We want a firefighting drone to rent out: a folding multirotor that flies up to a burning facade, solar roof or plant and blows dry powder at it. The customers are site fire crews and small brigades who hire by the week. Units come back dirty and knocked about, so our depots must be able to change a broken arm, leg or propeller with hand tools. Plan on 100 a year, and keep the build cost under €15,000 each with batteries.

It has to lift a 20 kg payload, counting the powder and everything that holds and delivers it; at least 10 kg of that should be powder. The powder sits under nitrogen at 12 bar, in a vessel with a wall to EN 3-8, and it clogs unless the way out is at least 9 mm clear throughout. The nozzle must get 2.5 m ahead of the spinning blades. The pilot has to see the target, aim, and know the distance to the wall. We need 15 minutes of hover fully loaded. The depots charge 45.6 V packs, so use those, and aim for 7 kW in hover. The permit is written for 43.1 kg with batteries and no powder. It flies in rain, so IP43. One dead motor shouldn't drop it on somebody.

One person has to fold it without tools. Folded, it goes in a van bay 1,200 mm wide, 1,050 mm long and 1,100 mm high; whatever holds the nozzle out may come off first. Swapping powder and batteries on site must also be hand work.

**Design reasoning**

**Loads I design for**

I expect about 36 kg of aircraft plus the 20 kg payload. That is 56 kg, or 549 N. The other cases are full thrust, a 3 g landing, and 12 bar in tank and lance.

**Staying in the air**

1. *Six rotors.* A quadcopter falls when one motor dies. With six I can also stop the opposite rotor, and four carry 549 / 4 = 137 N each, below the 180 N maximum. Eight would add two more arms, motors and folds to the cost. Six give 1,080 N, 2.0 times the weight.

2. *Large, slow propellers.* The motors stand on a 950 mm radius, 950 mm apart. Blades 882 mm across leave 68 mm between discs. Ideal hover power is 4.3 kW; 762 mm propellers would need 5.0 kW. Each direct-drive motor is rated 4.3 N m and peaks at 7.5 N m. Scaled from 180 N at peak, hover takes 92 / 180 × 7.5 = 3.8 N m, a thin margin.

**Folding without trusting a latch in flight**

3. *Arms fold down.* Folded sideways, an arm with 553 mm from pivot to motor would lie across its neighbour's fold, 357 mm away. Hanging down, the motor axes stay 148 mm above the floor. The diagonal arms leave the hub at 65°, so all six share one length of 730 mm.

4. *Thrust closes the joint.* The pivot lies 14 mm below the tube's axis. Full thrust makes 180 × 0.553 = 100 N m and presses the faces together above the pin. With contact 33 mm above it, the 6 mm pin carries 3 kN in double shear, 53 MPa. The 40 × 37 mm carbon tube sees about 80 MPa nominal at the root socket's outer rivet hole.

5. *An over-centre latch holds the arm on the ground.* An arm of about 2.3 kg needs 2.3 × 9.81 × 0.55 / 0.043 = 290 N at the hook. A set screw sets 400 N, bowed links act as the spring, and a leaf holds the lever shut.

**Hub and weight**

6. *Two 3 mm plates, 60 mm apart.* The root moment of 131 N m becomes 2.2 kN in each plate, shared by four M4 screws, 46 MPa on the wall of each hole. Laser-cut 7075 aluminium would be cheaper, but 2.2 × (1 − 1.55 / 2.81) = 1.0 kg heavier, so the permit decides for carbon laminate. Nuts for the battery tray are bonded under the deck, because laminate can't take clinched ones.

7. *Tank below, batteries above.* The tank hangs on the centreline, so emptying it barely shifts the balance. Three 18 Ah packs stand on the deck under a hinged canopy; 22 Ah would add 4 / 22 × 15 = 2.7 kg. Packs below would take the tank's place and need lifting from underneath.

**Powder, from tank to nozzle**

8. *A spun steel tank.* EN 3-8 asks for 280 / 300 + 0.7 = 1.63 mm of wall. I start from 2.5 mm S355, because spinning thins it, to an estimated 1.9 mm. At 12 bar that gives 1.2 × 280 / (2 × 1.9) = 88 MPa. With the same wall, a tank 348 mm wide would burst at 280 / 348 = 0.8 times the pressure, a small margin, and its shell would weigh 7.3 − 5.3 = 2.0 kg more. Aluminium would save mass, but steel is cheaper and keeps its strength beside the welds.

9. *A three-stage lance.* A rigid tube would be over 4 m long. Carbon tubes of 22, 18 and 14 mm close to 1,610 mm and run out to 4,330 mm. Gas pushes the larger stage with 1.2 × 314 = 377 N; hand-tightened collets should hold about 800 N. The lance lies in two split clamps on the left legs, seen from in front, and lifts out sideways.

10. *A valve that fails shut.* A spring-return ball valve sits under the tank, where powder falls to it. The lowest fitting clears the ground by about 70 mm.

**Landing and aiming**

11. *Splayed legs tied by rails.* The 30 mm carbon legs lean 20° to a 748 mm track. Two upper rails join them and carry the tank bracket. At 3 g each rail takes 294 N of the payload. Its bolt section reaches about 250 MPa with the ends taken as free, so it is 7075.

12. *Camera and lidar on the front rail.* A three-axis gimbal hangs on rubber dampers, with a lidar above it and an aiming spotlight on the lance.

**Leads and rain**

13. Two 5 mm supply leads and one signal lead pass through each fold in nylon liners; slack in the outer tube allows folding. A shorted lead could start a fire, so each arm has its own 100 A fuse on the power board, which carries the controller's 80 A at full throttle. A gasket seals the canopy, mesh covers the slots, and grommets seal the belly. The motors stay open for cooling, with insulated windings.

**How it is made at 100 a year**

- Hub plates: milled from carbon laminate.
- Other plates, tray, bracket and links: laser-cut, bent where needed. No special dies.
- Fold sleeves, motor parts and lance fittings: turned, then milled where needed. Sleeves stay round so the lathe does most of the work.
- Leg sockets, upper rails and gimbal arms: milled from the side, so one profile carries most of the shape.
- Motor clamp: sawn from one extruded section.
- Hub walls, foot tees and lance clamps: nylon powder, which needs no mould.
- Canopy: vacuum-formed ASA over one tool, with sloping sides.
- Bought: carbon tubes, blades, stators, magnets, controllers, packs, valve, hose, camera and lidar.

**Assembly and service**

1. Screw leg sockets and root blocks to the bottom plate. Fit the walls, and rivet the arm stubs while the gun has room.
2. Close the deck; fit board, flight controller and radio through its hatch.
3. Bond and rivet legs and arms, then fit the motors.
4. Fit rails, lance, tank, hose, sensors, propellers, packs and canopy.

To remove the tank, part the coupling, unplug the valve, take off the neck hooks and pull the plunger. It slides 95 mm aft and drops 62 mm to pass under the rear rail.

**Check against the brief**

- Payload 20 kg: met, with 2.0 times the weight in thrust.
- Powder 10 kg: met on estimate. Tank, valve and lance weigh about 7.3 kg, which leaves 12.7 kg; the tank's 12.9 litres take 10 kg at 0.78 kg per litre.
- Mass 43.1 kg: missed by about 0.3 kg. The parts add up to about 42.4 kg, and leads and plugs add about 1.0 kg, which makes 43.4 kg; the steel tank is the price of the cost aim. The first drone must be weighed, and where the rest can come off has to be worked out.
- 12 bar and EN 3-8: to be tested. Every spun wall is gauged and every tank proved at 25 bar. Samples must be burst to EN 3-8, and the 12.9 litres must still blow 10 kg of powder through the lance.
- Clear way 9 mm: met; the narrowest place is 9.5 mm, in the elbows.
- Nozzle 2.5 m ahead: met, 2.8 m. It should sag about 50 mm and sway slowly.
- Aiming and distance: met in equipment, to be tested in smoke; holding the aim while it blows is missed. Recoil near 1.2 × 78.5 = 94 N acts 226 mm off centre, so yaw control is tested first. Those 21 N m are nearly all the yaw the rotors have: (540 − 9) / 180 × 7.5 = 22 N m. The lance must move to the centreline, into the 76 mm between belly and tank bracket, where it leaves the tank's way out clear. There it also pushes nearer the height of the centre of gravity; its clamps, the hose's way to it and the pitching that remains have to be worked out.
- 45.6 V: met; three 45.6 V packs feed one bus.
- 7 kW: missed. 3.8 N m at about 2,780 rpm is already 6.6 kW at the six shafts; with motor losses I expect about 7.6 kW with the full payload. Will the buyer take that?
- 15 minutes: to be tested; 80% of 2.46 kWh at 7.6 kW gives 15.5.
- IP43: to be tested.
- Dead motor: to be tested. The four left run at 5.7 N m, above their rating, so it must land at once. How long they stand (5.7 / 4.3)² = 1.8 times their rated copper heat has to be worked out.
- Van bay: met, about 1,050 × 930 × 985 mm with the lance off, in a bay of 1,200 × 1,050 × 1,100 mm.
- Folding and swaps by hand: met; latches, thumb screws, plunger, coupling, straps and plugs need no tools. Each drone goes out with a second filled tank with its own valve, and with six red hook-and-loop straps that tie the folded blades to their arms.
- Hand-tool repair: met, but slow for a leg. A propeller comes off with four screws, an arm once its leads are unplugged and its fold pin is driven out. Two legs and their skid change as one side, with the deck off.
- Cost: not costed.

Other weak spots: a landing above about 1.4 g can part the fold faces slightly against the links. At 3 g these carry 3 × 290 = 870 N, so links, pins and the lever's hold have to be worked out for that before release. A burst of full throttle passes the mast's resonance: 3,900 / 60 = 65 Hz against 63 Hz. The mast needs a stiffer or shorter tube that rings clear of both this and the blade rate.

**Next**

The model that follows still has the lance on the left legs.

1. Before release: settle recoil, tank strength, latches, mast, weight and cost.
2. Meanwhile: ask the buyer about hover power.

design.py (build123d, millimetres) builds the pieces and their assembly, and ends with product, the parts list, where each made piece names the folder of its shop programs. Its other words: bodies: what moves as one, the first standing still; joins: how the copies of a body hold; joints: a tree, each at 0 in the pose drawn; stops: copies that meet at the end of a range; followers: pushed along until they touch; cables: drawn only; order: each copy with the way it comes from, and how far; show: about six seconds of the product at work; limbs: a latch, tab or flap that bends as part of its piece; carries: the load of its use; yearly: how many are made in a year; spec: the ratings, loads, sizes and flows of such a product; drives: what moves each axis; tools: tool points with their payload; balances: it walks, flies, swims or balances. Part 1 of 5:

FILE: design.py
"""Six-rotor folding firefighting drone with a dry-powder tank and a telescopic lance. The nose points to -y."""
import math

from build123d import *


UP, DOWN, RIGHT, LEFT, AFT, FORE = (0, 0, 1), (0, 0, -1), (1, 0, 0), (-1, 0, 0), (0, 1, 0), (0, -1, 0)
ON = (Align.CENTER, Align.CENTER, Align.MIN)
UNDER = (Align.CENTER, Align.CENTER, Align.MAX)
BOTH = (-1, 1)


def sin(degrees):
    return math.sin(math.radians(degrees))


def cos(degrees):
    return math.cos(math.radians(degrees))


def tan(degrees):
    return math.tan(math.radians(degrees))


def atan(rise, run):
    return math.degrees(math.atan2(rise, run))


def ring_of(count, radius, start=0):
    return [(radius * cos(start + 360 * k / count), radius * sin(start + 360 * k / count)) for k in range(count)]


# Threads and fits
PITCH = {3: 0.5, 4: 0.7, 5: 0.8, 6: 1.0}
CLEAR = {3: 3.4, 4: 4.5, 5: 5.5, 6: 6.6}
G18, G38, G12, M30 = (9.73, 0.907), (16.66, 1.337), (20.96, 1.814), (30, 1.5)  # pipe threads ISO 228 and the tank's neck
BOND = 0.1  # a bonded or clamped socket is this much over its tube
LEAD = 0.5  # lead-in chamfer
SMA = (6.35, 0.706)
RIVET_HOLE, RIVET_GRIP, SMALL_RIVET_HOLE, PILOT = 4.1, 3.7, 3.3, 2.3
SLIT, PIN_PRESS = 2, 0.03

# Layout of the arms
MOTOR_CIRCLE, ARM_L, ARM_Z = 950, 730, 715
SKEW = 65  # the diagonal arms leave the hub's corners at this angle, so that all six have one length
HEADINGS = [0, SKEW, 180 - SKEW, 180, 180 + SKEW, 360 - SKEW]
ROOTS = [(x - ARM_L * cos(h), y - ARM_L * sin(h)) for (x, y), h in zip(ring_of(6, MOTOR_CIRCLE), HEADINGS)]
ARMS = [Pos(x, y, ARM_Z) * Rot(0, 0, h) for (x, y), h in zip(ROOTS, HEADINGS)]

# Hub
HUB_H, HUB_FRONT, HUB_SIDE, HUB_CORNER_X, HUB_FLAT, HUB_R = 60, 178, 227, 197, 34, 10
PLATE_T, PANEL_T = 3, 2.5
FLOOR_Z, CEILING_Z = ARM_Z - HUB_H / 2, ARM_Z + HUB_H / 2
BELLY_Z, DECK_Z = FLOOR_Z - PLATE_T, CEILING_Z + PLATE_T
CORNER_A = (ROOTS[1][0] - (HUB_FRONT - ROOTS[1][1]) * tan(SKEW), HUB_FRONT)
CORNER_B = (HUB_CORNER_X, ROOTS[1][1] - (HUB_CORNER_X - ROOTS[1][0]) / tan(SKEW))
FLANK_ANGLE = atan(HUB_SIDE - CORNER_B[0], CORNER_B[1])
FLANK = Pos((ROOTS[0][0] + CORNER_B[0]) / 2, (HUB_FLAT + CORNER_B[1]) / 2) * Rot(0, 0, FLANK_ANGLE)  # +X looks out of the hub
POST_D, POST_IN, END_POST_X, FLANK_POST_Y = 8, 12, 55, 48
END_POSTS = [(s * END_POST_X, HUB_FRONT - POST_IN) for s in BOTH]
FLANK_POSTS = [tuple((FLANK * Pos(-POST_IN, s * FLANK_POST_Y)).position)[:2] for s in BOTH]
PANEL_POSTS = [(x, s * y) for x, y in END_POSTS for s in BOTH] + [(a * x, b * y) for x, y in FLANK_POSTS for a in BOTH for b in BOTH]
VENT_L, VENT_H, VENT_OUT, VENT_SLOTS, VENT_PITCH = 84, 46, 11, 11, 4.5
VENT_FACE, VENT_WINDOW, VENT_SUNK = (62, 34), (54, 26), 3
VENT_MESH, DRAIN_MESH, MESH_T = (60, 32), (70, 22), 0.3  # behind the slots
DRAIN_X, DRAIN_W, DRAIN_H = 28, 5, 17
BUTTON_X, BUTTON_D, STATUS_W, STATUS_H = -72, 12, 30, 7
COAX_Y, MAST_LEAD_Z, LEAD_HOLE, HATCH, HATCH_Y = 26, -18, 4, (156, 202), -3
ROOT_W, ROOT_BACK, ROOT_FRONT, ROOT_BORE, ROOT_THREAD = 45, -35, -3, 34, 8
ROOT_SCREWS = [(x, s * 16) for x in (-11, -27) for s in BOTH]
GROMMET_D, GROMMET_WAY, GROMMET_PITCH, GROMMET_LIP, GROMMETS = 20, 3, 5, 2, [(-128, -78), (128, -78)]

# Electrics between the plates
BOARD_L, BOARD_W, BOARD_T, BOARD_Y, STANDOFF_H = 140, 130, 2, 25, 10
BOARD_HOLES = [(a * 64, b * 59) for a in BOTH for b in BOTH]
ARM_PADS, XT90_PITCH = [(46, 10), (46, 40), (-46, 40), (-46, 10), (-46, -20), (46, -20)], 10.9  # XT90 sockets, their mouths at the board's ends
ARM_FUSES, FUSE_BOX = [(28, 0), (28, 20), (-28, 20), (-28, 0), (-28, -20), (28, -20)], (12, 10, 5)
BUS_Y, BUS_PITCH, BUS_HOLE, ARM_WIRE_HOLE = {"plus": 36, "minus": 54}, 24, 6.9, 3.8
BUS_LUG_W, BUS_LUG_T, BUS_LUG_REACH, BUS_LUG_H = 10, 1.5, 9, 13
BUS_HOLES = [(k * BUS_PITCH - BUS_LUG_REACH / 2, y) for k in (-1, 0, 1) for y in BUS_Y.values()]
PLUG_Y, PLUGS_X, FEED_AT = -58, dict(gimbal=-47, spotlight=-31, valve=-16, arming=-4, pilot=20, lidar=40), (48, 58)
PILOT_BOX, PILOT_Y, RADIO_BOX, RADIO_Y, PAD_T = (64, 48, 20), -70, (84, 44, 20), -134, 3
MODULE_BOX, MODULE_AT = (64, 44, 20), (48, 124)

# Batteries and canopy
PACK, PACK_X, SOCKET_X = (110, 244, 120), (-110, 0, 110), (-98, 0, 98)
PACK_PLAY, PACK_LEAD_X, PACK_LEAD_Z, PACK_RIBS = 2, 14, 61, (19, 29)
PACK_SCREWS = [(a * 48, b * y) for y in (36, 112) for a in BOTH for b in BOTH]
TRAY_T, TRAY_R, TRAY_PAD_T, END_STOP_W, END_STOP_H = 1.5, 1.5, 1.5, 30, 16
TRAY_SCREWS, TRAY_EAR, TRAY_WINDOW, TRAY_WINDOW_X, NUT_HOLE = [(a * 173, b * 22) for a in BOTH for b in BOTH], 8, (56, 190), 120, 5.4
PACK_Z = TRAY_T + TRAY_PAD_T
STRAP_W, STRAP_T, STRAP_Y = 38, 1.5, 72
STRAP_PAD_L, STRAP_PAD_T = 90, 5  # lifts the strap over the middle pack, so that it presses there too
ANCHOR_W, ANCHOR_TIP, ANCHOR_T, ANCHOR_H, ANCHOR_PITCH, ANCHOR_THREAD = 16, 10, 8, 26, 47, 8
ANCHOR_X, BAR_D, BAR_OUT, BAR_Z = 1.5 * PACK[0] + PACK_PLAY, 5, 5.5, 16
SOCKET_Y, SOCKET_BOX, SOCKET_SCREW, SOCKET_DOWN, POLE_X, PLUG_TOP = 147, (30, 15), 20, 14, 7, 34
CANOPY_Z, CANOPY_T, CANOPY_H, CREASE_H = 750, 2, 151, 61
CREASE_IN, CROWN_IN = (3, 3, 5), (38, 42, 31)  # how far the end, corner and flank facets lean in
ROOF_X, ROOF_SLOPE, CHANNEL_X, CHANNEL_DEPTH, RAMP_Y, RAMP_SLOPE = 110, 20, 70, 12, 120, 32
CANOPY_LEAN = atan(CREASE_IN[0], CREASE_H)
HINGE_X, HINGE_L, HINGE_LEAF, HINGE_T, HINGE_KNUCKLE, HINGE_RIVET, HINGE_OPEN = 95, 38, 16, 1.5, 4, 11, 136
HINGE_RIVET_UP, HINGE_RIVET_IN = 10, 13
GASKET_W, GASKET_T, STRIP_T, RIM_LIFT = 7, 5, 3, 1.5  # the rim squeezes both foams by about a third
CATCH_X, CATCH_UP, CATCH_D, CAM_R, CAM_OUT, CAM_RAMP, CAM_IN = 0, 25, 16, 17.5, 23, 2.5, 10
KEEPER_AT, KEEPER_W, KEEPER_T, KEEPER_H, KEEPER_SCREW, KEEPER_THREAD = (CATCH_X, 161), 18, 8, 17, 5.5, 6
KEEPER_Z = CANOPY_Z - DECK_Z + CATCH_UP - (CAM_IN - 2) * sin(CANOPY_LEAN) - CAM_R * cos(CANOPY_LEAN) + BAR_D / 2
MAST_AT, MAST_D, MAST_WALL, MAST_L, MAST_IN, MAST_FOOT_D, MAST_SPIGOT = (241, 60), 10, 1, 260, 40, 16, 13  # it rings at 63 Hz, between the hovering rotors' speed and their blade rate
MAST_TURN, MAST_PIN_X, MAST_PIN_D, MAST_PIN_L, MAST_PIN_OUT = -100, -5.5, 2, 8, 2.5  # the pin keeps the compass's heading
MAST_FOOT = Pos(*MAST_AT, FLOOR_Z) * Rot(0, 0, MAST_TURN)
WHIP_X, WHIP_Y, WHIP_L, WHIP_CLAMP_L, WHIP_ARM_T, WHIP_ARM_END, WHIP_PINCH_Z, WHIP_EAR_END = 101, 63, 175, 14, 4, 8, 26, 4.5

# Arm tubes and fold; x runs along the arm from the hub's wall
TUBE_D, TUBE_WALL, SLEEVE_D = 40, 1.5, 44
SOCKET_L, STUB_FROM, STUB_L = 48, -20, 180
FOLD_X, INNER_L, OUTER_L, OUTER_END, ARM_TUBE_L = 185, 76, 75, 15, 558
INNER_END = FOLD_X - STUB_FROM - STUB_L
TUBE_FROM = FOLD_X + OUTER_END
ROOT_RIVETS = [(12, UP), (40, UP), (26, AFT), (26, FORE)]
LEAF_X, LEAF_HOLES = 148, [(0, 0), (-9, 0)]  # two rivets keep the latch's leaf square
INNER_RIVETS, OUTER_RIVETS = [*[(LEAF_X + x, UP) for x, _ in LEAF_HOLES], (133, AFT), (133, FORE)], [(235, AFT), (235, FORE)]
INNER_BOLT, OUTER_BOLT = 118, 250  # shear bolts with lock nuts, drawn to 1 N m only
BOLT_SLEEVE_D, BOLT_SLEEVE_L, LINER_WALL, LINER_L = 7, 36.5, 1.5, 14.5  # they keep the leads off bolts and windows
PIVOT_X, PIVOT_Z, PIVOT_D, PIVOT_L, BUSH_D, BUSH_L = -8, -14, 6, 28, 8, 10  # from the fold's faces
TONGUE_R, TONGUE_W, TONGUE_PLAY = 7, 12, 0.2
FOLD_ANGLE, SLOT_W = 90, TONGUE_W + TONGUE_PLAY
HEEL_DROP = 30
WINDOW, WINDOW_Z, WINDOW_R = 18, 5, 4.2
LEVER_PIN, LINK_PIN, HOOK_PIN, LATCH_PIN_D = (-5, 30.5), (-16, 29.5), (14, 29), 4  # the link lies 1.2 past dead centre
LATCH_SET = 0.8  # a set screw in the hook moves the bail's seat this far each way; it is set to 400 N
LUG_L, LUG_W, LUG_TOP, HOOK_L, HOOK_W, HOOK_TOP = 9, 6, 34.5, 17, 10, 34
LEVER_W, LEVER_R, FORK_DEPTH, FORK_R, LINK_T, LINK_Y = 16, 4, 7.5, 1.6, 2.5, 8.3
LINK_EYE, LINK_WAIST, LINK_BOW = 9, 3.5, 6  # the bows are the latch's spring, 4 kN/mm in all: 820 N over dead centre
LEAF_T, LEAF_W, LEAF_R, LEAF_FREE, LEAF_TAIL, LEAF_ROOT, LEAF_GIVE = 0.4, 10, 1.6, 2, 14, 4.5, 6  # the safety catch under the lever
LEAF_RUNS, LEAF_HEADINGS, LEVER_NOTCH, LEVER_TOE = (LEAF_TAIL + 7, 9.2, 3), (0, 58, 128), (-19, 1.5), (-20.7, -2.1)
LEVER_RIBS, RIB_W, RIB_DEPTH, LEVER_TOP, LEVER_EYE, FORK_W = [-31, -33.5, -36], 1.5, 0.5, 13.5, LATCH_PIN_D + 0.1, LUG_W + 0.3
LEVER_OPEN = 180 - atan(HOOK_TOP - LEVER_PIN[1], -LEVER_PIN[0]) - math.degrees(math.asin(LEVER_R / math.hypot(HOOK_TOP - LEVER_PIN[1], LEVER_PIN[0])))
LINK_L, BAIL_SWING, BAIL_UP = math.dist(LINK_PIN, HOOK_PIN), (-38, 147), 145

# Motor mount; x runs along the arm from the motor's axis
CLAMP_FROM, CLAMP_TO, CLAMP_LUG_TO, CLAMP_LUG_W, CLAMP_LUG_Z, CLAMP_PINCH_Z = -47, 48, 22, 14, -31, -26
CLAMP_PINCH, CLAMP_KEYS, KEY_D, KEY_L, CAP_SCREW_X = (-32, 8), (-8, 10), 4, 45, 39
SADDLE_Z, SADDLE_T, SADDLE_NECK, SADDLE_EAR = 22, 3.5, 28, 12
BOX_SCREWS = [(a * 23.5, b * 24) for a in BOTH for b in BOTH]
WIRE_HOLE_X, WIRE_HOLE_D, WIRE_FLANGE, WIRE_Y, BULLET_Y = -35, 18, 21, 8, 4
PHASE_X, PHASE_Y, PHASE_SLOT, PHASE_SLEEVE_T = 28, 5.5, 6, 0.4  # three 5 mm leads side by side in one sleeve
BOX_FROM, BOX_TO, BOX_W, BOX_H, BOX_WALL, BOX_ROOF, COVER_T = -88, 44, 56, 21, 2.5, 4, 1
BOX_Z = SADDLE_Z + COVER_T
FIN_TO, FIN_H, FIN_SLOTS, FIN_SLOT_W, STEP_TO, STEP_H = -56, 10, (-80, -72, -64), 3, -44, 3
ESC_BOX, ESC_X, BULLET_D, BULLET_L = (60, 38, 10), -52, 5.5, 6
CAP_L, CAP_SPIGOT, CAP_TAB_W, CAP_TAB_L, CAP_TAB_Z, LAMP_D, LAMP_SEAT, CAP_RECESS, CAP_RECESS_DEPTH = 17, 18, 18, 9, -38, 24, -4, 34, 3
CAP_THREAD, BOX_THREAD, BOX_EYE, FLUTE_D = 5, 8.5, 16, 6

# Motor; z runs up from its base
MOTOR_Z = BOX_Z + BOX_H
BASE_D, BASE_T, BASE_SLOTS, BASE_SLOT_W, BASE_SLOT_H, BASE_SLOT_R = 80, 6, 18, 6, 3.5, 37
MOTOR_SCREWS, PROP_SCREWS = ring_of(4, 22, 45), ring_of(4, 12, 45)
SHAFT_D, BEARING_D, BEARING_W, BEARING_Z, POST_TOP, STATOR_BORE = 12, 24, 6, (5, 27), 33, 32  # bearings 6901
STATOR_D, STACK, STACK_Z, TEETH, MAGNETS, MAGNET_BORE = 90, 18, 12, 24, 28, 91
TOOTH_W, COIL_FROM, COIL_TO, COIL_END, COIL_GAP = 5, 28.5, 42.5, 2.5, 0.8
BELL_D, YOKE_BORE, YOKE_Z, YOKE_TOP, BELL_TOP, SPOKES = 103, 98, 7, 35, 41, 6
SHAFT_HEAD, SHAFT_END, SHAFT_THREAD, PRESS, BEARING_PLAY, SLIP, SPACER_D = 16, 5.8, 10, 0.06, 0.04, 0.02, 15
END_WASHER_T = 3  # it bridges the bearing's bore under the shaft's screw
WAVE_D, WAVE_BORE, WAVE_T, WAVE_H = 23.6, 19.6, 0.3, 1.2  # the upper outer ring floats on it
HUB_T, HUB_POST_D, HUB_POST_TOP, HUB_END_D, PROP_PLATE_T = 9, 32, 19, 24, 4
BLADE_X, BLADE_ROOT, BLADE_T, WASHER_T = 33, 28, 6.8, 1.6
SHOULDER_D, SHOULDER_L, SHOULDER_THREAD, SHOULDER_NECK, BLADE_BUSH_L = 6, 20, 9.5, 2.4, 6  # ISO 7379, borne in hub and plate
BLADE_Z = BELL_TOP + HUB_T + WASHER_T + BLADE_T / 2
BLADE_SWING = 180 - math.degrees(math.asin((BLADE_ROOT + HUB_POST_D) / 2 / BLADE_X))
# From the blade's bolt: distance, chord, thickness, pitch angle, sweep of the chord's middle, its drop
BLADE_ROWS = [(14, 26, 6, 0, 0, 0), (28, 28, 6, 3, 0, 0), (55, 44, 6, 10, -4, 0), (95, 68, 6, 12, -9, -2), (140, 74, 5.5, 11, -10, -2),
              (210, 66, 4.5, 9, -8, -1), (290, 52, 3.5, 8, -6, 0), (360, 37, 2.5, 7, -6, 1), (395, 26, 1.8, 6, -8, 2), (408, 14, 1.2, 6, -11, 2)]

# Landing gear; a leg's z runs up its tube from the belly, its x outward
TRACK, SKID_Z, SKID_D, SKID_WALL, SKID_L, FOOT_D, FOOT_L = 748, 21, 25, 2, 700, 42, 105
LEG_Y, SPLAY, LEG_D, LEG_L, LEG_IN, COLLAR_D = 112, 20, 30, 660, 24, 34
LEG_TOP_X = TRACK / 2 - (BELLY_Z - SKID_Z) * tan(SPLAY)
LEG_REACH = (BELLY_Z - SKID_Z) / cos(SPLAY)
LEG_SIDES = [-1, 1, 1, -1]  # right front, right rear, left front, left rear
LEG_SEATS = [Rot(0, 0, turn) * Pos(LEG_TOP_X, s * LEG_Y, BELLY_Z) for turn, s in zip((0, 0, 180, 180), LEG_SIDES)]
LEGS = [seat * Rot(0, -SPLAY, 0) for seat in LEG_SEATS]
LEG_FLANGE, LEG_FLANGE_T, LEG_BOSS, LEG_BOSS_L, LEG_SOCKET_L = (-27, 31), 8, 36, 23, 74
LEG_SCREWS = [(x, s * 12.5) for x in (-21, 13) for s in BOTH]
SOCKET_RIVET, SOCKET_BOLT, TEE_RIVET, TEE_L, TEE_D, TEE_W = 54, 66, 668, 50, 31, 36
UPPER_AT, SPARE_AT, LANCE_AT, LOWER_AT = 134, 324, 344.5, 438  # collars, down the leg
COLLAR_L, EAR_L, EAR_W, PINCH_X, PINCH_Z = 20, 31, 14, -25, 5

# Payload rails and bracket
RAIL_W, RAIL_T, RAIL_FLARE, RAIL_END = 20, 5, 126, -18
RAIL_Y = LEG_Y + EAR_W / 2
RAIL_Z = (LEGS[0] * Pos(PINCH_X, 0, -UPPER_AT)).position.Z
LOW_X, _, LOW_Z = (LEGS[0] * Pos(PINCH_X, 0, -LOWER_AT)).position
LOW_D, LOW_L, TAB_T, END_D, END_FROM, END_NECK, END_RIVET = 14, 484, 6, 18, -38, -14, -27
LOW_Y = RAIL_Y + TAB_T / 2
BRACKET_W, BRACKET_T, BRACKET_R, BRACKET_H, BRACKET_FOOT, BRACKET_SKIRT = 114, 2.5, 2.5, 56, 142, 46
BRACKET_Z = RAIL_Z + RAIL_T / 2
BRACKET_SCREWS = [(s * 46, 134) for s in BOTH]
END_WINDOWS, END_WINDOW = [(s * 27, z) for s in BOTH for z in (19, 35)], (34, 9)
SIDE_WINDOW_Z = 31
SIDE_WINDOWS, SIDE_WINDOW, SKIRT_L = [(y, SIDE_WINDOW_Z) for y in (-72, 0, 72)], (56, 24), 228
TOP_WINDOWS, TOP_WINDOW = [(0, s * 66) for s in BOTH], (70, 56)
HANGER_Z, HANGER_SCREWS = BRACKET_Z + BRACKET_H - BRACKET_T, [(s * 33, y) for y in (-16, 28) for s in BOTH]
HANGER_W, HANGER_T, HANGER_FROM, HANGER_TO, RUNNERS_W, RUNNERS_TO, HANGER_SEAT = 84, 10, -24, 36, 48, 78, 5.3
PLUNGER_Z, PLUNGER_THREAD, PLUNGER_L, PLUNGER_PIN, PLUNGER_TRAVEL = BRACKET_Z + SIDE_WINDOW_Z, (10, 1), 17, 5, 5  # it locks the tank in its hanger
PLUNGER_TIP, PLUNGER_HEX, PLUNGER_KNOB, PLUNGER_LUG_W, PLUNGER_LUG_R = 15.5, (13, 6), (21, 20), 18, 7

# Tank, valve and hose
TANK_D, TANK_H, TANK_Z, TANK_T, HEAD_H, KNUCKLE_R, CROWN_FLAT, TANK_HOLE = 280, 274, 397, 2.5, 83, 50, 22, 36  # EN 3-8: the spun wall is gauged, 1.63 at least; its thinning is left undrawn
BACKING_W, BACKING_T, BACKING_ARC = 20, 1, 359.7
TANK_TOP, TANK_BOTTOM = TANK_Z + TANK_H / 2, TANK_Z - TANK_H / 2
BOSS_D, BOSS_NECK, BOSS_NECK_END, BOSS_HEAD_T, BOSS_FLAT, PORT_Z, WELD_FLANGE = 30, 16, 16, 5, 13, 27, 46
BOSS_H = HANGER_Z - HANGER_SEAT + BOSS_HEAD_T - TANK_TOP
NECK_D, NECK_L, ADAPTER_L, ADAPTER_AF, ADAPTER_FLANGE, PASSAGE = 40, 16, 13, 27, 4, 13
VALVE_Z, VALVE_L, COUPLING_L = TANK_BOTTOM - NECK_L - ADAPTER_L, 89, 50
ELBOW_BODY, ELBOW_K, BARB_L, HOSE_D, HOSE_BORE, HOSE_TURN, INLET_TURN = 18, 11, 20, 18, 13, 120, 20
HOSE_THROUGH = [(-84, 135, 96), (-158, 252, 166)]
STAY_Z, STAY_SCREW, STAY_PEG, FORK_T = 248, (38, -98), (-38, -98), 2
TANK_OUT, TANK_DOWN = 95, 62  # the tank slides aft off its hanger, and is lowered to pass under the rear rail
LEAD_SOCKET_D, LEAD_SOCKET_L, VALVE_SOCKET = 10, 8, (-12, 66)  # M8 sockets on valve and spotlight

# Lance; its z runs forward from the outer tube's rear end
LANCE_X, LANCE_Y, LANCE_Z, LANCE_L, LANCE_TRAVEL = -226, 265, 333, 1610, 1360
LANCE = Pos(LANCE_X, LANCE_Y, LANCE_Z) * Rot(90, 0, 0)
STAGE_D, STAGE_TO, STAGE_WALL, PISTON_L = (22, 18, 14), (1490, 1540, 1590), 1, 10  # inner stages
STAGE_FROM = [k * PISTON_L for k in range(3)]
GUIDE_IN, GUIDE_OUT, GUIDE_WALL, SLIDE_RING_L, SLIDE_PLAY, INLET_L = 20, 20, 2, 20, 0.2, 28
SEAL_CORD, SEAL_W, SEAL_SQUEEZE = 1.5, 2, 0.25
LOCK_RELIEF, LOCK_THREAD, LOCK_PITCH, LOCK_CONE, LOCK_SLIT, LOCK_TURNS = 6, (8, GUIDE_OUT), 1, 7, 1.5, 4  # twist locks
COLLET_FROM, COLLET_TO, THRUST_T, NUT_THREAD_TO, NUT_TO = 12, 22, 1.5, 21.5, 26
NUT_FLANGE = COLLET_TO + THRUST_T
JAW_W, JAW_GAP, JAW_SCREW, JAW_END, JAW_T, INSERT_L = 20, 1, 18, 24, 6, 8  # the lance's split clamps
BUFFER_D, BUFFER_AT, BUFFER_L = 26, 590, 40  # the left front arm rests here if it is folded with the lance on
SPOT_OFFSET, SPOT_ANGLE, SPOT_D, SPOT_FROM, SPOT_CLAMP_AT, SPOT_CLAMP_L = 31.5, 67, 28, 544, 575, 16

# Lidar and gimbal
EYE_Y, EYE_Z, SHELF_T, SHELF_W, SHELF_FRONT = -272, 427, 3, 118, -318
SHELF_Z = RAIL_Z - RAIL_T / 2
LIDAR_BOX, LIDAR_SCREWS = (80, 80, 41), [(a * 26, b * 30) for a in BOTH for b in BOTH]
DAMPERS, DAMPER_NECK, DAMPER_GAP, SPIDER_T = [(a * 50, b * 36) for a in BOTH for b in BOTH], 7, 20, 2.5
YAW_TOP, YAW_MOTOR, ROLL_MOTOR, PITCH_MOTOR = 108, (34, 22, 30, 18), (30, 10, 30, 8), (26, 16, 12)
GIMBAL_SCREW, LINK_WALL, YAW_ARM_W, YOKE_H, ROLL_BACK, PITCH_FACE = 8, 4, 16, 24, 81, -49
CAMERA_W, CAMERA_H, CAMERA_FRONT, CAMERA_BACK = 56, 58, 53, 47
YAW_FOOT, ROLL_FRONT = YAW_TOP - YAW_MOTOR[1] - YAW_MOTOR[3], ROLL_BACK - ROLL_MOTOR[1] - ROLL_MOTOR[3]


# ---------------------------------------------------------------- features that many pieces use
def facing(point, way):
    """A place on a face, its +Z looking out of the material."""
    return Plane(point, z_dir=way).location


def round_tube(x, way, d=SLEEVE_D):
    """A place on a tube that lies along X."""
    return facing(Vector(x, 0, 0) + Vector(way) * d / 2, way)


def flat(points, z, way=UP):
    return [facing((x, y, z), way) for x, y in points]


def drill(places, d, depth):
    with Locations(*places):
        Cylinder(d / 2, depth, align=UNDER, mode=Mode.SUBTRACT)


def tap(places, m, depth):
    """A blind thread, its core hole two pitches deeper."""
    drill(places, m, depth)
    drill(places, m - PITCH[m], depth + 2 * PITCH[m])


def outline(points, plane=Plane.XY):
    """A face within corners (x, y) or (x, y, radius)."""
    with BuildSketch() as sketch:
        Polygon(*[p[:2] for p in points], align=None)
        for p in points:
            if len(p) > 2:
                fillet(sketch.vertices().sort_by_distance((p[0], p[1], 0))[0], p[2])
    face = sketch.sketch.face()
    return plane * (face if face.normal_at().Z > 0 else -face)


def spin(profile, axis=Axis.Z):
    """Revolves a half section of (radius, place along the axis)."""
    revolve(outline(profile, Plane.XZ) if axis == Axis.Z else outline([(a, r) for r, a in profile]), axis)


def sleeve(d, bore, start, end, lead=0.3):
    """The half section of a plain ring with broken edges."""
    r, b = d / 2, bore / 2
    return [(b + lead, start), (r - lead, start), (r, start + lead), (r, end - lead), (r - lead, end), (b + lead, end), (b, end - lead), (b, start + lead)]


def pipe(d, wall, start, end, plane=Plane.XY):
    with BuildSketch() as section:
        Circle(d / 2)
        Circle(d / 2 - wall, mode=Mode.SUBTRACT)
    extrude(plane.offset(start) * section.sketch, end - start)


def ring_with_lug(d, width, top, blend=3.2):
    """A disc with a lug that rises along +Y."""
    with BuildSketch() as section:
        Circle(d / 2)
        Rectangle(width, top, align=(Align.CENTER, Align.MIN))
        fillet([v for v in section.vertices() if abs(abs(v.X) - width / 2) < 0.01 and v.Y < top - 0.01], blend)
    return section.sketch


def mirrored(quarter):
    """All corners of an outline that is symmetric both ways, from those of its first quarter."""
    half = quarter + [(-p[0], *p[1:]) for p in quarter[::-1]]
    return half + [(p[0], -p[1], *p[2:]) for p in half[::-1] if p[1]]


# ---------------------------------------------------------------- hub
def facets(end, corner, flank):
    """Corners of the ten-sided plan, its end, corner and flank edges set in by these amounts."""
    across = CORNER_A[0] * cos(SKEW) + CORNER_A[1] * sin(SKEW) - corner
    out = HUB_SIDE * cos(FLANK_ANGLE) - flank
    b = [v / sin(SKEW - FLANK_ANGLE) for v in (out * sin(SKEW) - across * sin(FLANK_ANGLE), across * cos(FLANK_ANGLE) - out * cos(SKEW))]
    return mirrored([(out / cos(FLANK_ANGLE), 0), tuple(b), ((across - (HUB_FRONT - end) * sin(SKEW)) / cos(SKEW), HUB_FRONT - end)])


def wall_plan():
    return outline(mirrored([(ROOTS[0][0], HUB_FLAT, HUB_R), (*CORNER_B, HUB_R), (*CORNER_A, HUB_R)]))


def hub_plate(plan):
    """The features that deck and bottom plate share."""
    with BuildSketch() as sketch:
        add(plan)
        with Locations(Pos(*MAST_AT) * Rot(0, 0, FLANK_ANGLE) * Pos(-18, 0)):
            SlotCenterToCenter(36, 22)  # ear for the mast
        with Locations(*[tuple((arm * Pos(x, y)).position)[:2] for arm in ARMS for x, y in ROOT_SCREWS]):
            Circle(CLEAR[4] / 2, mode=Mode.SUBTRACT)
        with Locations(*PANEL_POSTS):
            Circle(CLEAR[3] / 2, mode=Mode.SUBTRACT)
    extrude(sketch.sketch, PLATE_T)


MAST_PIN_SEAT, MAST_PIN_BORE = MAST_FOOT * Pos(MAST_PIN_X, 0, PLATE_T - FLOOR_Z), MAST_PIN_D + 0.2


def make_bottom_plate():
    with BuildPart() as plate:
        hub_plate(wall_plan())
        drill(flat([tuple((seat * Pos(x, y)).position)[:2] for seat in LEG_SEATS for x, y in LEG_SCREWS], PLATE_T), CLEAR[4], PLATE_T)
        drill(flat([(x, y + BOARD_Y) for x, y in BOARD_HOLES], PLATE_T), CLEAR[3], PLATE_T)
        drill(flat(GROMMETS, PLATE_T), GROMMET_D, PLATE_T)
        drill(flat([MAST_AT], PLATE_T), CLEAR[5], PLATE_T)
        drill([MAST_PIN_SEAT], MAST_PIN_BORE, PLATE_T)
    return plate.part


STRAP_ENDS = [Rot(0, 0, turn) * Pos(ANCHOR_X, s * STRAP_Y, DECK_Z) for turn in (0, 180) for s in BOTH]
ANCHORS = [end * Pos(0, s * ANCHOR_PITCH / 2, 0) for end in STRAP_ENDS for s in BOTH]
ANCHOR_SCREWS = [tuple((anchor * Pos(ANCHOR_W / 2, 0)).position)[:2] for anchor in ANCHORS]
SOCKET_SCREWS = [(x + s * SOCKET_SCREW, SOCKET_Y) for x in SOCKET_X for s in BOTH]
KEEPER_SCREWS = [(KEEPER_AT[0] + s * KEEPER_SCREW, KEEPER_AT[1]) for s in BOTH]
HINGE_Y = -HUB_FRONT - HINGE_KNUCKLE / 2 - 0.2
HINGE_RIVETS_X = [a * HINGE_X + b * HINGE_RIVET for a in BOTH for b in BOTH]


def make_deck():
    with BuildPart() as deck:
        hub_plate(outline([(x, y, HUB_R) for x, y in facets(0, 0, 0)]))
        drill(flat(ANCHOR_SCREWS, PLATE_T), CLEAR[4], PLATE_T)
        drill(flat(TRAY_SCREWS, PLATE_T), NUT_HOLE, PLATE_T)
        drill(flat(SOCKET_SCREWS + KEEPER_SCREWS, PLATE_T), CLEAR[3], PLATE_T)
        drill(flat([(x, HINGE_Y + HINGE_RIVET_IN) for x in HINGE_RIVETS_X], PLATE_T), SMALL_RIVET_HOLE, PLATE_T)
        drill(flat([MAST_AT], PLATE_T), MAST_SPIGOT + 0.3, PLATE_T)
        with BuildSketch():
            with Locations(*[(x, SOCKET_Y) for x in SOCKET_X]):
                RectangleRounded(SOCKET_BOX[0] + 0.4, SOCKET_BOX[1] + 0.4, 2)
            with Locations((0, HATCH_Y)):
                RectangleRounded(*HATCH, 10)  # with packs and tray out, board, flight controller and radio come out here
        extrude(amount=PLATE_T, mode=Mode.SUBTRACT)
    return deck.part


SOCKET_R, SLEEVE_R = (TUBE_D + BOND) / 2, SLEEVE_D / 2
ROOT_SECTION = [(ROOT_BORE / 2, ROOT_BACK), (SLEEVE_R, ROOT_BACK), (SLEEVE_R, SOCKET_L - LEAD), (SLEEVE_R - LEAD, SOCKET_L),
                (SOCKET_R + LEAD, SOCKET_L), (SOCKET_R, SOCKET_L - LEAD), (SOCKET_R, STUB_FROM), (ROOT_BORE / 2, STUB_FROM)]
ROOT_THREADS = flat(ROOT_SCREWS, HUB_H / 2) + flat(ROOT_SCREWS, -HUB_H / 2, DOWN)


def make_root_block():
    with BuildPart() as block:
        with BuildSketch(Plane.YZ.offset(ROOT_BACK)):
            Rectangle(ROOT_W, HUB_H)
            Circle(SLEEVE_R - 1, mode=Mode.SUBTRACT)
        extrude(amount=ROOT_FRONT - ROOT_BACK)
        spin(ROOT_SECTION, Axis.X)
        tap(ROOT_THREADS, 4, ROOT_THREAD)
        drill([round_tube(x, way) for x, way in ROOT_RIVETS], RIVET_HOLE, 4)
    return block.part


def panel(first, second, posts, out):
    """The hub's wall from one arm's axis to the next, with its screw posts; out is the angle at which it faces."""
    ends = [Pos(0, 0, -ARM_Z) * ARMS[first], Pos(0, 0, -ARM_Z) * ARMS[second]]
    corners = [(0, 0)] + [tuple((arm * Pos(x, y)).position)[:2] for arm, x, y in ((ends[0], -30, 0.1), (ends[0], 90, 0.1), (ends[1], 90, -0.1), (ends[1], -30, -0.1))]
    plan, sector = wall_plan(), outline(corners)
    with BuildSketch() as sketch:
        add(plan)
        offset(plan, -PANEL_T, mode=Mode.SUBTRACT)
        add(sector, mode=Mode.INTERSECT)
        with Locations(*posts):
            Circle(POST_D / 2)
            Rectangle(POST_IN - 1, PANEL_T, rotation=out, align=(Align.MIN, Align.CENTER))
    extrude(sketch.sketch, HUB_H / 2, both=True)
    drill([arm * facing((10, 0, 0), RIGHT) for arm in ends], SLEEVE_D + 0.6, 16)
    drill(flat(posts, HUB_H / 2) + flat(posts, -HUB_H / 2, DOWN), PILOT, 9)


def make_front_panel():
    with BuildPart() as front:
        panel(4, 5, [(x, -y) for x, y in END_POSTS], -90)
        with BuildSketch(Plane.XZ.offset(HUB_FRONT)):
            with Locations(*[(s * DRAIN_X, -HUB_H / 2) for s in BOTH]):
                SlotOverall(2 * DRAIN_H, DRAIN_W, rotation=90)
        extrude(amount=-PANEL_T, mode=Mode.SUBTRACT)
    return front.part


def make_rear_panel():
    with BuildPart() as rear:
        panel(1, 2, END_POSTS, 90)
        drill([facing((BUTTON_X, HUB_FRONT, 0), AFT)], BUTTON_D + 0.4, PANEL_T)
        with Locations((0, HUB_FRONT, 0)):
            Box(STATUS_W + 0.4, 2 * PANEL_T, STATUS_H + 0.4, mode=Mode.SUBTRACT)
    return rear.part


GRILLE_BACK = VENT_OUT - VENT_SUNK - PANEL_T


def vent_wall():
    wall = Plane(FLANK * Plane.YZ.location)
    with BuildPart() as vent:
        panel(0, 1, FLANK_POSTS, FLANK_ANGLE)
        for less, start, end, mode in ((0, -0.5, VENT_OUT, Mode.ADD), (PANEL_T, -PANEL_T - 0.5, GRILLE_BACK, Mode.SUBTRACT)):  # the hood and its hollow
            with BuildSketch(wall.offset(start)):
                RectangleRounded(VENT_L - 3 * less, VENT_H - 2 * less, 4)
            with BuildSketch(wall.offset(end)):
                RectangleRounded(*VENT_FACE, 4)
            loft(mode=mode)
        with BuildSketch(wall.offset(VENT_OUT)):
            RectangleRounded(*VENT_WINDOW, 2)
        extrude(amount=-VENT_SUNK, mode=Mode.SUBTRACT)
        with BuildSketch(wall.offset(VENT_OUT)):
            with GridLocations(VENT_PITCH, 0, VENT_SLOTS, 1):
                Rectangle(2.2, 22)
        extrude(amount=GRILLE_BACK - VENT_OUT - 0.1, mode=Mode.SUBTRACT)
    return vent.part


def make_vent_panel():
    with BuildPart() as vent:
        add(vent_wall())
        drill([facing((ROOTS[0][0] + 1, COAX_Y, z), RIGHT) for z in (0, MAST_LEAD_Z)], LEAD_HOLE, PANEL_T + 2)  # for the leads of whip and mast, sealed with silicone
    return vent.part


def make_vent_panel_left():
    with BuildPart() as vent:
        mirror(vent_wall(), about=Plane.YZ)
    return vent.part


def canopy_body(wall, skirt=-RIM_LIFT):
    """The canopy as a solid, wall inside its skin, down to skirt below the hinges' pins."""
    lower = [wall / cos(CANOPY_LEAN)] * 3
    upper = [wall / cos(atan(b - a, CANOPY_H - CREASE_H)) for a, b in zip(CREASE_IN, CROWN_IN)]
    rings = [(-skirt, [b - a * skirt / CREASE_H for a, b in zip(CREASE_IN, lower)]), (CREASE_H, [a + b for a, b in zip(CREASE_IN, lower)]), (CANOPY_H, [a + b for a, b in zip(CROWN_IN, upper)])]
    top, roof_x, rim = CANOPY_H - wall, ROOF_X - wall * tan(ROOF_SLOPE / 2), CHANNEL_X + wall * tan(22.5)
    floor, ramp_y = top - CHANNEL_DEPTH, RAMP_Y - wall * tan(RAMP_SLOPE / 2)
    eaves, foot = top - (HUB_SIDE - roof_x) * tan(ROOF_SLOPE), floor - (HUB_FRONT - ramp_y) * tan(RAMP_SLOPE)
    with BuildPart() as channel:
        extrude(outline([(-rim - 5, top + 5), (-rim + 50, top - 50), (rim - 50, top - 50), (rim + 5, top + 5)], Plane.XZ), HUB_FRONT, both=True)
        extrude(outline([(-HUB_FRONT, foot), (-ramp_y, floor), (ramp_y, floor), (HUB_FRONT, foot), (HUB_FRONT, top + 5), (-HUB_FRONT, top + 5)], Plane.YZ), HUB_SIDE, both=True, mode=Mode.INTERSECT)
    with BuildPart() as body:
        loft([outline(facets(*inset), Plane.XY.offset(z)) for z, inset in rings], ruled=True)
        extrude(outline([(-HUB_SIDE - 1, -CREASE_H), (HUB_SIDE + 1, -CREASE_H), (HUB_SIDE, eaves), (roof_x, top), (-roof_x, top), (-HUB_SIDE, eaves)], Plane.XZ), HUB_FRONT + 1, both=True, mode=Mode.INTERSECT)
        add(channel.part, mode=Mode.SUBTRACT)
        fillet([e for e in body.edges() if e.center().Z > RIM_LIFT + 1], 5 - wall / 2)
    return body.part


def on_canopy(x, up, end):
    """A place on the lower facet of the canopy's front (end -1) or rear (end 1), its X along the product's."""
    return Plane((x, end * (HUB_FRONT - up * tan(CANOPY_LEAN)), up), x_dir=RIGHT, z_dir=(0, end * cos(CANOPY_LEAN), sin(CANOPY_LEAN))).location


CANOPY_RIVETS, CATCH_SEAT = [on_canopy(x, HINGE_RIVET_UP, -1) for x in HINGE_RIVETS_X], on_canopy(CATCH_X, CATCH_UP, 1)


def make_canopy():
    with BuildPart() as canopy:
        add(canopy_body(0))
        add(canopy_body(CANOPY_T), mode=Mode.SUBTRACT)
        drill([p * Pos(0, 0, 1) for p in CANOPY_RIVETS], SMALL_RIVET_HOLE, CANOPY_T + 2)
        drill([CATCH_SEAT * Pos(0, 0, 1)], CATCH_D + 0.5, CANOPY_T + 2)
    return canopy.part


def make_gasket():
    with BuildPart() as gasket:
        with BuildSketch():
            add(outline([(x, y, HUB_R) for x, y in facets(0, 0, 0)]))
            add(outline([(x, y, 4) for x, y in facets(GASKET_W, GASKET_W, GASKET_W)]), mode=Mode.SUBTRACT)
            with Locations(*[(s * HINGE_X, -HUB_FRONT + 1) for s in BOTH]):  # it passes behind the hinges
                Rectangle(HINGE_L + 10, HINGE_LEAF + 4, align=(Align.CENTER, Align.MIN))
                Rectangle(HINGE_L, 2 * HINGE_LEAF, mode=Mode.SUBTRACT)
        extrude(amount=GASKET_T)
    return gasket.part


def make_hinge_strip():  # closes the gasket over a hinge's leaf
    with BuildPart() as strip:
        with BuildSketch():
            Rectangle(HINGE_L, GASKET_W, align=(Align.CENTER, Align.MIN))
        extrude(amount=STRIP_T)
    return strip.part


def tray_floor():
    with BuildSketch() as floor:
        RectangleRounded(3 * PACK[0], PACK[1], 8)
        with Locations(*[(s * TRAY_WINDOW_X, 0) for s in BOTH]):
            RectangleRounded(*TRAY_WINDOW, 10, mode=Mode.SUBTRACT)
    return floor.sketch


def tray_plan():
    with BuildSketch() as plan:
        add(tray_floor())
        RectangleRounded(*[2 * (v + TRAY_EAR) for v in TRAY_SCREWS[-1]], 6)
        with Locations(*[(s * TRAY_WINDOW_X, 0) for s in BOTH]):
            RectangleRounded(*TRAY_WINDOW, 10, mode=Mode.SUBTRACT)
        with Locations(*TRAY_SCREWS):
            Circle(CLEAR[4] / 2, mode=Mode.SUBTRACT)
    return plan.sketch


def make_battery_tray():
    """Covers the hatch, and has a stop at each end of each pack."""
    edge, t, r = PACK[1] / 2, TRAY_T, TRAY_R
    stop = [(edge - t, 0), (edge + r + t, 0, r + t), (edge + r + t, END_STOP_H), (edge + r, END_STOP_H), (edge + r, t, r), (edge - t, t)]
    with BuildPart() as tray:
        extrude(tray_plan(), t)
        for x in PACK_X:
            for s in BOTH:
                extrude(outline([(s * p[0], *p[1:]) for p in stop], Plane.YZ.offset(x)), END_STOP_W / 2, both=True)
    return tray.part


def make_battery_pad():
    with BuildPart() as pad:
        extrude(tray_floor(), TRAY_PAD_T)
    return pad.part


def make_damping_pad():
    with BuildPart() as pad:
        with BuildSketch():
            RectangleRounded(PILOT_BOX[0] - 4, RADIO_BOX[1] - 4, 4)
        extrude(amount=PAD_T)
    return pad.part


ANCHOR_THREADS = flat([(ANCHOR_W / 2, 0)], 0, DOWN)


def make_strap_anchor():
    """Stops the packs sideways; two of them carry a strap's bar."""
    with BuildPart() as anchor:
        with BuildSketch(Plane.XZ):
            add(outline([(0, 0), (ANCHOR_W, 0), (ANCHOR_TIP, ANCHOR_H, 3), (0, ANCHOR_H, 3)]))
            with Locations((BAR_OUT, BAR_Z)):
                Circle((BAR_D - PIN_PRESS) / 2, mode=Mode.SUBTRACT)
        extrude(amount=ANCHOR_T / 2, both=True)
        tap(ANCHOR_THREADS, 4, ANCHOR_THREAD)
    return anchor.part


KEEPER_THREADS = flat([(s * KEEPER_SCREW, 0) for s in BOTH], 0, DOWN)


def make_keeper():
    half = KEEPER_W / 2
    with BuildPart() as keeper:
        with BuildSketch(Plane.XZ):
            add(outline([(-half, 0), (half, 0), (half, KEEPER_H, 5), (-half, KEEPER_H, 5)]))
            with Locations((0, KEEPER_Z)):
                Circle((BAR_D - PIN_PRESS) / 2, mode=Mode.SUBTRACT)
        extrude(amount=KEEPER_T / 2, both=True)
        tap(KEEPER_THREADS, 3, KEEPER_THREAD)
    return keeper.part


MAST_FOOT_TOP, MAST_WAY, MAST_WAY_Z, MAST_THREAD = HUB_H + PLATE_T, 6, 20, 8.5
MAST_FOOT_SECTION = [(0, 0), (MAST_FOOT_D / 2, 0), (MAST_FOOT_D / 2, HUB_H), (MAST_SPIGOT / 2, HUB_H), (MAST_SPIGOT / 2, MAST_FOOT_TOP - 0.3), (MAST_SPIGOT / 2 - 0.3, MAST_FOOT_TOP),
                     ((MAST_D + BOND) / 2, MAST_FOOT_TOP), ((MAST_D + BOND) / 2, MAST_FOOT_TOP - MAST_IN), (MAST_WAY / 2, MAST_FOOT_TOP - MAST_IN), (MAST_WAY / 2, MAST_WAY_Z - 2), (0, MAST_WAY_Z - 2)]
OUTLET_D, SLEEVE_BORE, SLEEVE_L, SLEEVE_IN = 5, 3.2, 8, 3.5
MAST_OUTLET = facing((MAST_FOOT_D * cos(45), 0, MAST_WAY_Z - MAST_FOOT_D * sin(45)), (1, 0, -1))
MAST_PIN_HOLE = flat([(MAST_PIN_X, 0)], 0, DOWN)


def make_mast_foot():
    with BuildPart() as foot:
        spin(MAST_FOOT_SECTION)
        drill([MAST_OUTLET], OUTLET_D, MAST_FOOT_D)
        drill(MAST_PIN_HOLE, MAST_PIN_D, MAST_PIN_L - MAST_PIN_OUT)
        tap([facing((0, 0, 0), DOWN)], 5, MAST_THREAD)
    return foot.part


def make_mast():
    with BuildPart() as mast:
        pipe(MAST_D, MAST_WALL, 0, MAST_L)
    return mast.part


def pinch(places, m, width):
    """Screw holes across a slit: clear in the near ear, tapped in the far one."""
    drill(places, m, width)
    drill(places, CLEAR[m], width / 2)


WHIP_EARS, WHIP_HOLE = 12, 6.5
WHIP_PINCH = facing((0, -WHIP_EARS / 2, WHIP_PINCH_Z), FORE)


def make_whip_clamp():
    with BuildPart() as clamp:
        with BuildSketch(Plane.YZ):
            add(ring_with_lug(SLEEVE_D, WHIP_EARS, WHIP_PINCH_Z + WHIP_EAR_END))
            add(ring_with_lug(SLEEVE_D, WHIP_ARM_T, WHIP_Y + WHIP_ARM_END), rotation=-90)
            Circle(SOCKET_R, mode=Mode.SUBTRACT)
            Rectangle(SLIT, SLEEVE_D, align=(Align.CENTER, Align.MIN), mode=Mode.SUBTRACT)
        extrude(amount=WHIP_CLAMP_L / 2, both=True)
        pinch([WHIP_PINCH], 3, WHIP_EARS)
        drill(flat([(0, WHIP_Y)], WHIP_ARM_T / 2), WHIP_HOLE, WHIP_ARM_T)  # SMA bulkhead
    return clamp.part


def make_power_board():
    with BuildPart() as board:
        with BuildSketch():
            Rectangle(BOARD_L, BOARD_W)
            with Locations(*BOARD_HOLES):
                Circle(1.6, mode=Mode.SUBTRACT)
            with Locations(*[(x, y + s * XT90_PITCH / 2) for x, y in ARM_PADS for s in BOTH]):
                Circle(ARM_WIRE_HOLE / 2, mode=Mode.SUBTRACT)
            with Locations(*BUS_HOLES):
                Circle(BUS_HOLE / 2, mode=Mode.SUBTRACT)
        extrude(amount=BOARD_T)
    return board.part


# ---------------------------------------------------------------- arm, fold and latch
def rivet_holes(rivets, origin=0, d=SLEEVE_D):
    return [round_tube(x - origin, way, d) for x, way in rivets]


STUB_HOLES = rivet_holes(ROOT_RIVETS + INNER_RIVETS + [(INNER_BOLT, UP), (INNER_BOLT, DOWN)], STUB_FROM, TUBE_D)
TUBE_HOLES = rivet_holes(OUTER_RIVETS + [(OUTER_BOLT, UP), (OUTER_BOLT, DOWN)], TUBE_FROM, TUBE_D)
TUBE_KEYS = [round_tube(ARM_L + x - TUBE_FROM, way, TUBE_D) for x in CLAMP_KEYS for way in (AFT, FORE)]
TUBE_WIRE_HOLE = round_tube(ARM_L + WIRE_HOLE_X - TUBE_FROM, UP, TUBE_D)
INNER_HOLES = rivet_holes(INNER_RIVETS + [(INNER_BOLT, UP), (INNER_BOLT, DOWN)], FOLD_X)
OUTER_HOLES = rivet_holes(OUTER_RIVETS + [(OUTER_BOLT, UP), (OUTER_BOLT, DOWN)], FOLD_X)


def make_stub():
    with BuildPart() as stub:
        pipe(TUBE_D, TUBE_WALL, 0, STUB_L, Plane.YZ)
        drill(STUB_HOLES, RIVET_HOLE, 4)
    return stub.part


def make_arm_tube():
    with BuildPart() as tube:
        pipe(TUBE_D, TUBE_WALL, 0, ARM_TUBE_L, Plane.YZ)
        drill(TUBE_HOLES, RIVET_HOLE, 4)
        drill(TUBE_KEYS, KEY_D, 4)
        drill([TUBE_WIRE_HOLE], WIRE_HOLE_D, 8)
    return tube.part


INNER_WEB = 19
INNER_SECTION = [(0, 0), (0, -INNER_WEB), (ROOT_BORE / 2, -INNER_WEB), (ROOT_BORE / 2, -INNER_END), (SOCKET_R, -INNER_END), (SOCKET_R, LEAD - INNER_L),
                 (SOCKET_R + LEAD, -INNER_L), (SLEEVE_R - LEAD, -INNER_L), (SLEEVE_R, LEAD - INNER_L), (SLEEVE_R, 0)]
OUTER_SECTION = [(0, 0), (0, OUTER_END), (SOCKET_R, OUTER_END), (SOCKET_R, OUTER_L - LEAD), (SOCKET_R + LEAD, OUTER_L), (SLEEVE_R - LEAD, OUTER_L),
                 (SLEEVE_R, OUTER_L - LEAD), (SLEEVE_R, 0)]
SLOT_END = PIVOT_X - TONGUE_R - 0.3


def wire_window():
    with BuildSketch() as window:
        with Locations((0, WINDOW_Z)):
            RectangleRounded(WINDOW, WINDOW, WINDOW_R)
    return Plane.YZ * window.sketch


def heel_relief():
    """Rounds the inner sleeve's heel, so that the outer sleeve swings round it."""
    with BuildSketch() as relief:
        with BuildLine():
            heel = CenterArc((0, 0), -PIVOT_X - 0.3, -10, -70)
            Polyline(heel @ 1, (-2, PIVOT_X - 0.3), (-2, -12), (12, -12), (12, 2), (-PIVOT_X + 0.05, 2), heel @ 0)
        make_face()
    return Plane.XZ.shift_origin((PIVOT_X, 0, PIVOT_Z)) * relief.sketch


def hook_throat():
    with BuildSketch() as throat:
        with Locations((HOOK_PIN[0] - LATCH_SET + 3, HOOK_PIN[1])):
            SlotCenterToCenter(6, LEVER_EYE)
    return Plane.XZ * throat.sketch

def outer_rim():
    """The hook above, and below the heel on which the folded arm stops."""
    with BuildSketch() as rim:
        add(ring_with_lug(SLEEVE_D, HOOK_W, HOOK_TOP))
        add(ring_with_lug(SLEEVE_D, TONGUE_W, HEEL_DROP), rotation=180)
        Circle(SLEEVE_R - 1, mode=Mode.SUBTRACT)
    return Plane.YZ * rim.sketch


def make_fold_inner():
    with BuildPart() as fold:
        spin(INNER_SECTION, Axis.X)
        extrude(Plane.YZ * ring_with_lug(SLEEVE_D, LUG_W, LUG_TOP), -LUG_L)
        extrude(wire_window(), -INNER_WEB, mode=Mode.SUBTRACT)
        with BuildSketch(Plane.YZ):
            Rectangle(SLOT_W, SLEEVE_D, align=(Align.CENTER, Align.MAX))
        extrude(amount=SLOT_END, mode=Mode.SUBTRACT)
        extrude(heel_relief(), SLEEVE_R, both=True, mode=Mode.SUBTRACT)
        drill([facing((PIVOT_X, SLEEVE_R, PIVOT_Z), AFT)], PIVOT_D - PIN_PRESS, SLEEVE_D)
        drill([facing((LEVER_PIN[0], LUG_W / 2, LEVER_PIN[1]), AFT)], LATCH_PIN_D - PIN_PRESS, LUG_W)
        drill(INNER_HOLES, RIVET_HOLE, 4)
    return fold.part


def make_fold_outer():
    with BuildPart() as fold:
        spin(OUTER_SECTION, Axis.X)
        extrude(outer_rim(), HOOK_L, dir=RIGHT)
        with BuildSketch(Plane.XZ.shift_origin((PIVOT_X, 0, PIVOT_Z))):
            Circle(TONGUE_R)
            Rectangle(-PIVOT_X, 2 * TONGUE_R, align=(Align.MIN, Align.CENTER))
            Circle(BUSH_D / 2, mode=Mode.SUBTRACT)
        extrude(amount=TONGUE_W / 2, both=True)
        extrude(hook_throat(), HOOK_W / 2, both=True, mode=Mode.SUBTRACT)
        drill([facing((0, 0, HOOK_PIN[1]), LEFT)], 4, HOOK_L)
        extrude(wire_window(), OUTER_END, mode=Mode.SUBTRACT)
        drill(OUTER_HOLES, RIVET_HOLE, 4)
    return fold.part


def make_window_liner():
    with BuildPart() as liner:
        with BuildSketch(Plane.YZ):
            RectangleRounded(WINDOW - 2 * BOND, WINDOW - 2 * BOND, WINDOW_R - BOND)
            RectangleRounded(WINDOW - 2 * LINER_WALL, WINDOW - 2 * LINER_WALL, WINDOW_R - LINER_WALL, mode=Mode.SUBTRACT)
        extrude(amount=LINER_L / 2, both=True)
        fillet([edge for end in liner.faces().filter_by(Plane.YZ) for edge in end.inner_wires().edges()], 1)
    return liner.part


LEVER_HOLES = [(0, 0), (LINK_PIN[0] - LEVER_PIN[0], LINK_PIN[1] - LEVER_PIN[1])]


def lever_fork():
    with BuildSketch() as fork:
        RectangleRounded(2 * FORK_DEPTH, FORK_W, FORK_R)
    return fork.sketch


def make_latch_lever():
    heel = SLEEVE_R - LEVER_PIN[1]
    with BuildPart() as lever:
        with BuildSketch(Plane.XZ):
            add(outline([(0, LEVER_R), (-17, LEVER_R, 4), (-27, LEVER_TOP, 5), (-39, LEVER_TOP, 1), (-39, LEVER_TOP - 3, 1), (-28, LEVER_TOP - 3, 3.2),
                         (*LEVER_NOTCH, 3.2), (*LEVER_TOE, 0.8), (-19, heel, 1), (-16.5, heel), (-13, -LEVER_R - 1.5, 3.2), (0, -LEVER_R)]))
            Circle(LEVER_R)
            with Locations(*LEVER_HOLES):
                Circle(LEVER_EYE / 2, mode=Mode.SUBTRACT)
        extrude(amount=LEVER_W / 2, both=True)
        extrude(lever_fork(), 6, both=True, mode=Mode.SUBTRACT)
        with Locations(*[(x, 0, LEVER_TOP) for x in LEVER_RIBS]):
            Box(RIB_W, LEVER_W, 2 * RIB_DEPTH, mode=Mode.SUBTRACT)
    return lever.part


def make_latch_link():
    eyes = [(0, 0), (LINK_L, 0)]
    with BuildPart() as link:
        with BuildSketch() as side:
            with BuildLine(mode=Mode.PRIVATE):
                bow = SagittaArc(*eyes, -LINK_BOW)
            SlotArc(bow, LINK_WAIST)
            with Locations(*eyes):
                Circle(LINK_EYE / 2)
            fillet([v for v in side.vertices() if v.Y < -0.1], 2)
            with Locations(*eyes):
                Circle((LATCH_PIN_D - PIN_PRESS) / 2, mode=Mode.SUBTRACT)
        extrude(amount=LINK_T)
    return link.part


def leaf_side(out):
    """The corners of the leaf's section, out from its upper face."""
    corners, corner = [], Vector(-LEAF_TAIL, LEAF_T)
    for before, after, run in zip(LEAF_HEADINGS[:1] + LEAF_HEADINGS, LEAF_HEADINGS + LEAF_HEADINGS[-1:], (0, *LEAF_RUNS)):
        corner += Vector(cos(before), sin(before)) * run
        x, z, _ = corner + Vector(sin((before + after) / 2), -cos((before + after) / 2)) * out / cos((after - before) / 2)
        corners.append((x, z, LEAF_R + out) if after > before else (x, z))
    return corners


def make_latch_leaf():  # its nose snaps over the lever's toe
    with BuildPart() as leaf:
        extrude(outline(leaf_side(LEAF_T) + leaf_side(0)[::-1], Plane.XZ), LEAF_W / 2, both=True)
        drill(flat(LEAF_HOLES, LEAF_T), RIVET_HOLE, LEAF_T)
    return leaf.part


# ---------------------------------------------------------------- motor mount
def clamp_section():
    """The extruded section of the motor clamp."""
    with BuildSketch() as section:
        add(ring_with_lug(SLEEVE_D, CLAMP_LUG_W, -CLAMP_LUG_Z, 1), rotation=180)
        Rectangle(SADDLE_NECK, SADDLE_Z, align=(Align.CENTER, Align.MIN))
        with Locations((0, SADDLE_Z - SADDLE_T / 2)):
            Rectangle(BOX_W, SADDLE_T)
        Circle(SOCKET_R, mode=Mode.SUBTRACT)
    return section.sketch


CLAMP_PINCHES = [facing((x, -CLAMP_LUG_W / 2, CLAMP_PINCH_Z), FORE) for x in CLAMP_PINCH]
KEY_PLACES = [round_tube(x, way) for x in CLAMP_KEYS for way in (AFT, FORE)]
CAP_SCREWS = [round_tube(CAP_SCREW_X, way) for way in (AFT, FORE)]


def make_motor_clamp():
    ear_x = BOX_SCREWS[-1][0]
    with BuildPart() as clamp:
        extrude(Plane.YZ.offset(CLAMP_FROM) * clamp_section(), CLAMP_TO - CLAMP_FROM)
        with BuildSketch(Plane.XY.offset(SADDLE_Z)):  # the saddle is cut back to four ears
            with Locations(*[(x, s * (SADDLE_NECK / 2 + 15)) for x in (-2 * ear_x, 0, 2 * ear_x) for s in BOTH]):
                RectangleRounded(2 * ear_x - SADDLE_EAR, 30, 4.2)
        extrude(amount=-SADDLE_T, mode=Mode.SUBTRACT)
        Box(2 * CLAMP_TO, SLIT, SLEEVE_D, align=UNDER, mode=Mode.SUBTRACT)
        with Locations((CLAMP_LUG_TO, 0, -SLEEVE_R)):
            Box(CLAMP_TO, SLEEVE_D, 20, align=(Align.MIN, Align.CENTER, Align.MAX), mode=Mode.SUBTRACT)
        drill(flat(BOX_SCREWS, SADDLE_Z), CLEAR[3], SADDLE_T)
        drill(flat(BOX_SCREWS, 10), FLUTE_D, 20)  # flutes that let the screws and the key pass
        drill(flat([(WIRE_HOLE_X, 0)], SADDLE_Z), WIRE_HOLE_D, 10)
        pinch(CLAMP_PINCHES, 4, CLAMP_LUG_W)
        drill(KEY_PLACES, KEY_D, 4)
        drill(CAP_SCREWS, CLEAR[3], 4)
    return clamp.part


CAP_THREADS = [round_tube(CAP_SCREW_X - CLAMP_TO, way, TUBE_D) for way in (AFT, FORE)]
CAP_FLUTES, CAP_WAY = ring_of(6, SLEEVE_R + 3, 0), 18


def make_end_cap():
    with BuildPart() as cap:
        with BuildSketch(Plane.YZ):
            add(ring_with_lug(SLEEVE_D, CAP_TAB_W, -CAP_TAB_Z, 4.2), rotation=180)
        extrude(amount=CAP_TAB_L)
        with BuildSketch(Plane.YZ):
            Circle(SLEEVE_R)
        extrude(amount=CAP_L)
        with BuildSketch(Plane.YZ):
            Circle(TUBE_D / 2)
        extrude(amount=-CAP_SPIGOT)
        front = [facing((CAP_L, 0, 0), RIGHT)]
        drill([facing((CAP_L, y, z), RIGHT) for y, z in CAP_FLUTES], 10, CAP_L - CAP_TAB_L)
        drill(front, CAP_RECESS, CAP_RECESS_DEPTH)
        drill(front, LAMP_D + BOND, CAP_L - LAMP_SEAT)
        drill(front, CAP_WAY, CAP_L + CAP_SPIGOT)
        tap(CAP_THREADS, 3, CAP_THREAD)
    return cap.part


def box_plan():
    with BuildSketch() as plan:
        with Locations(((BOX_FROM + BOX_TO) / 2, 0)):
            RectangleRounded(BOX_TO - BOX_FROM, BOX_W, 3)
    return plan.sketch
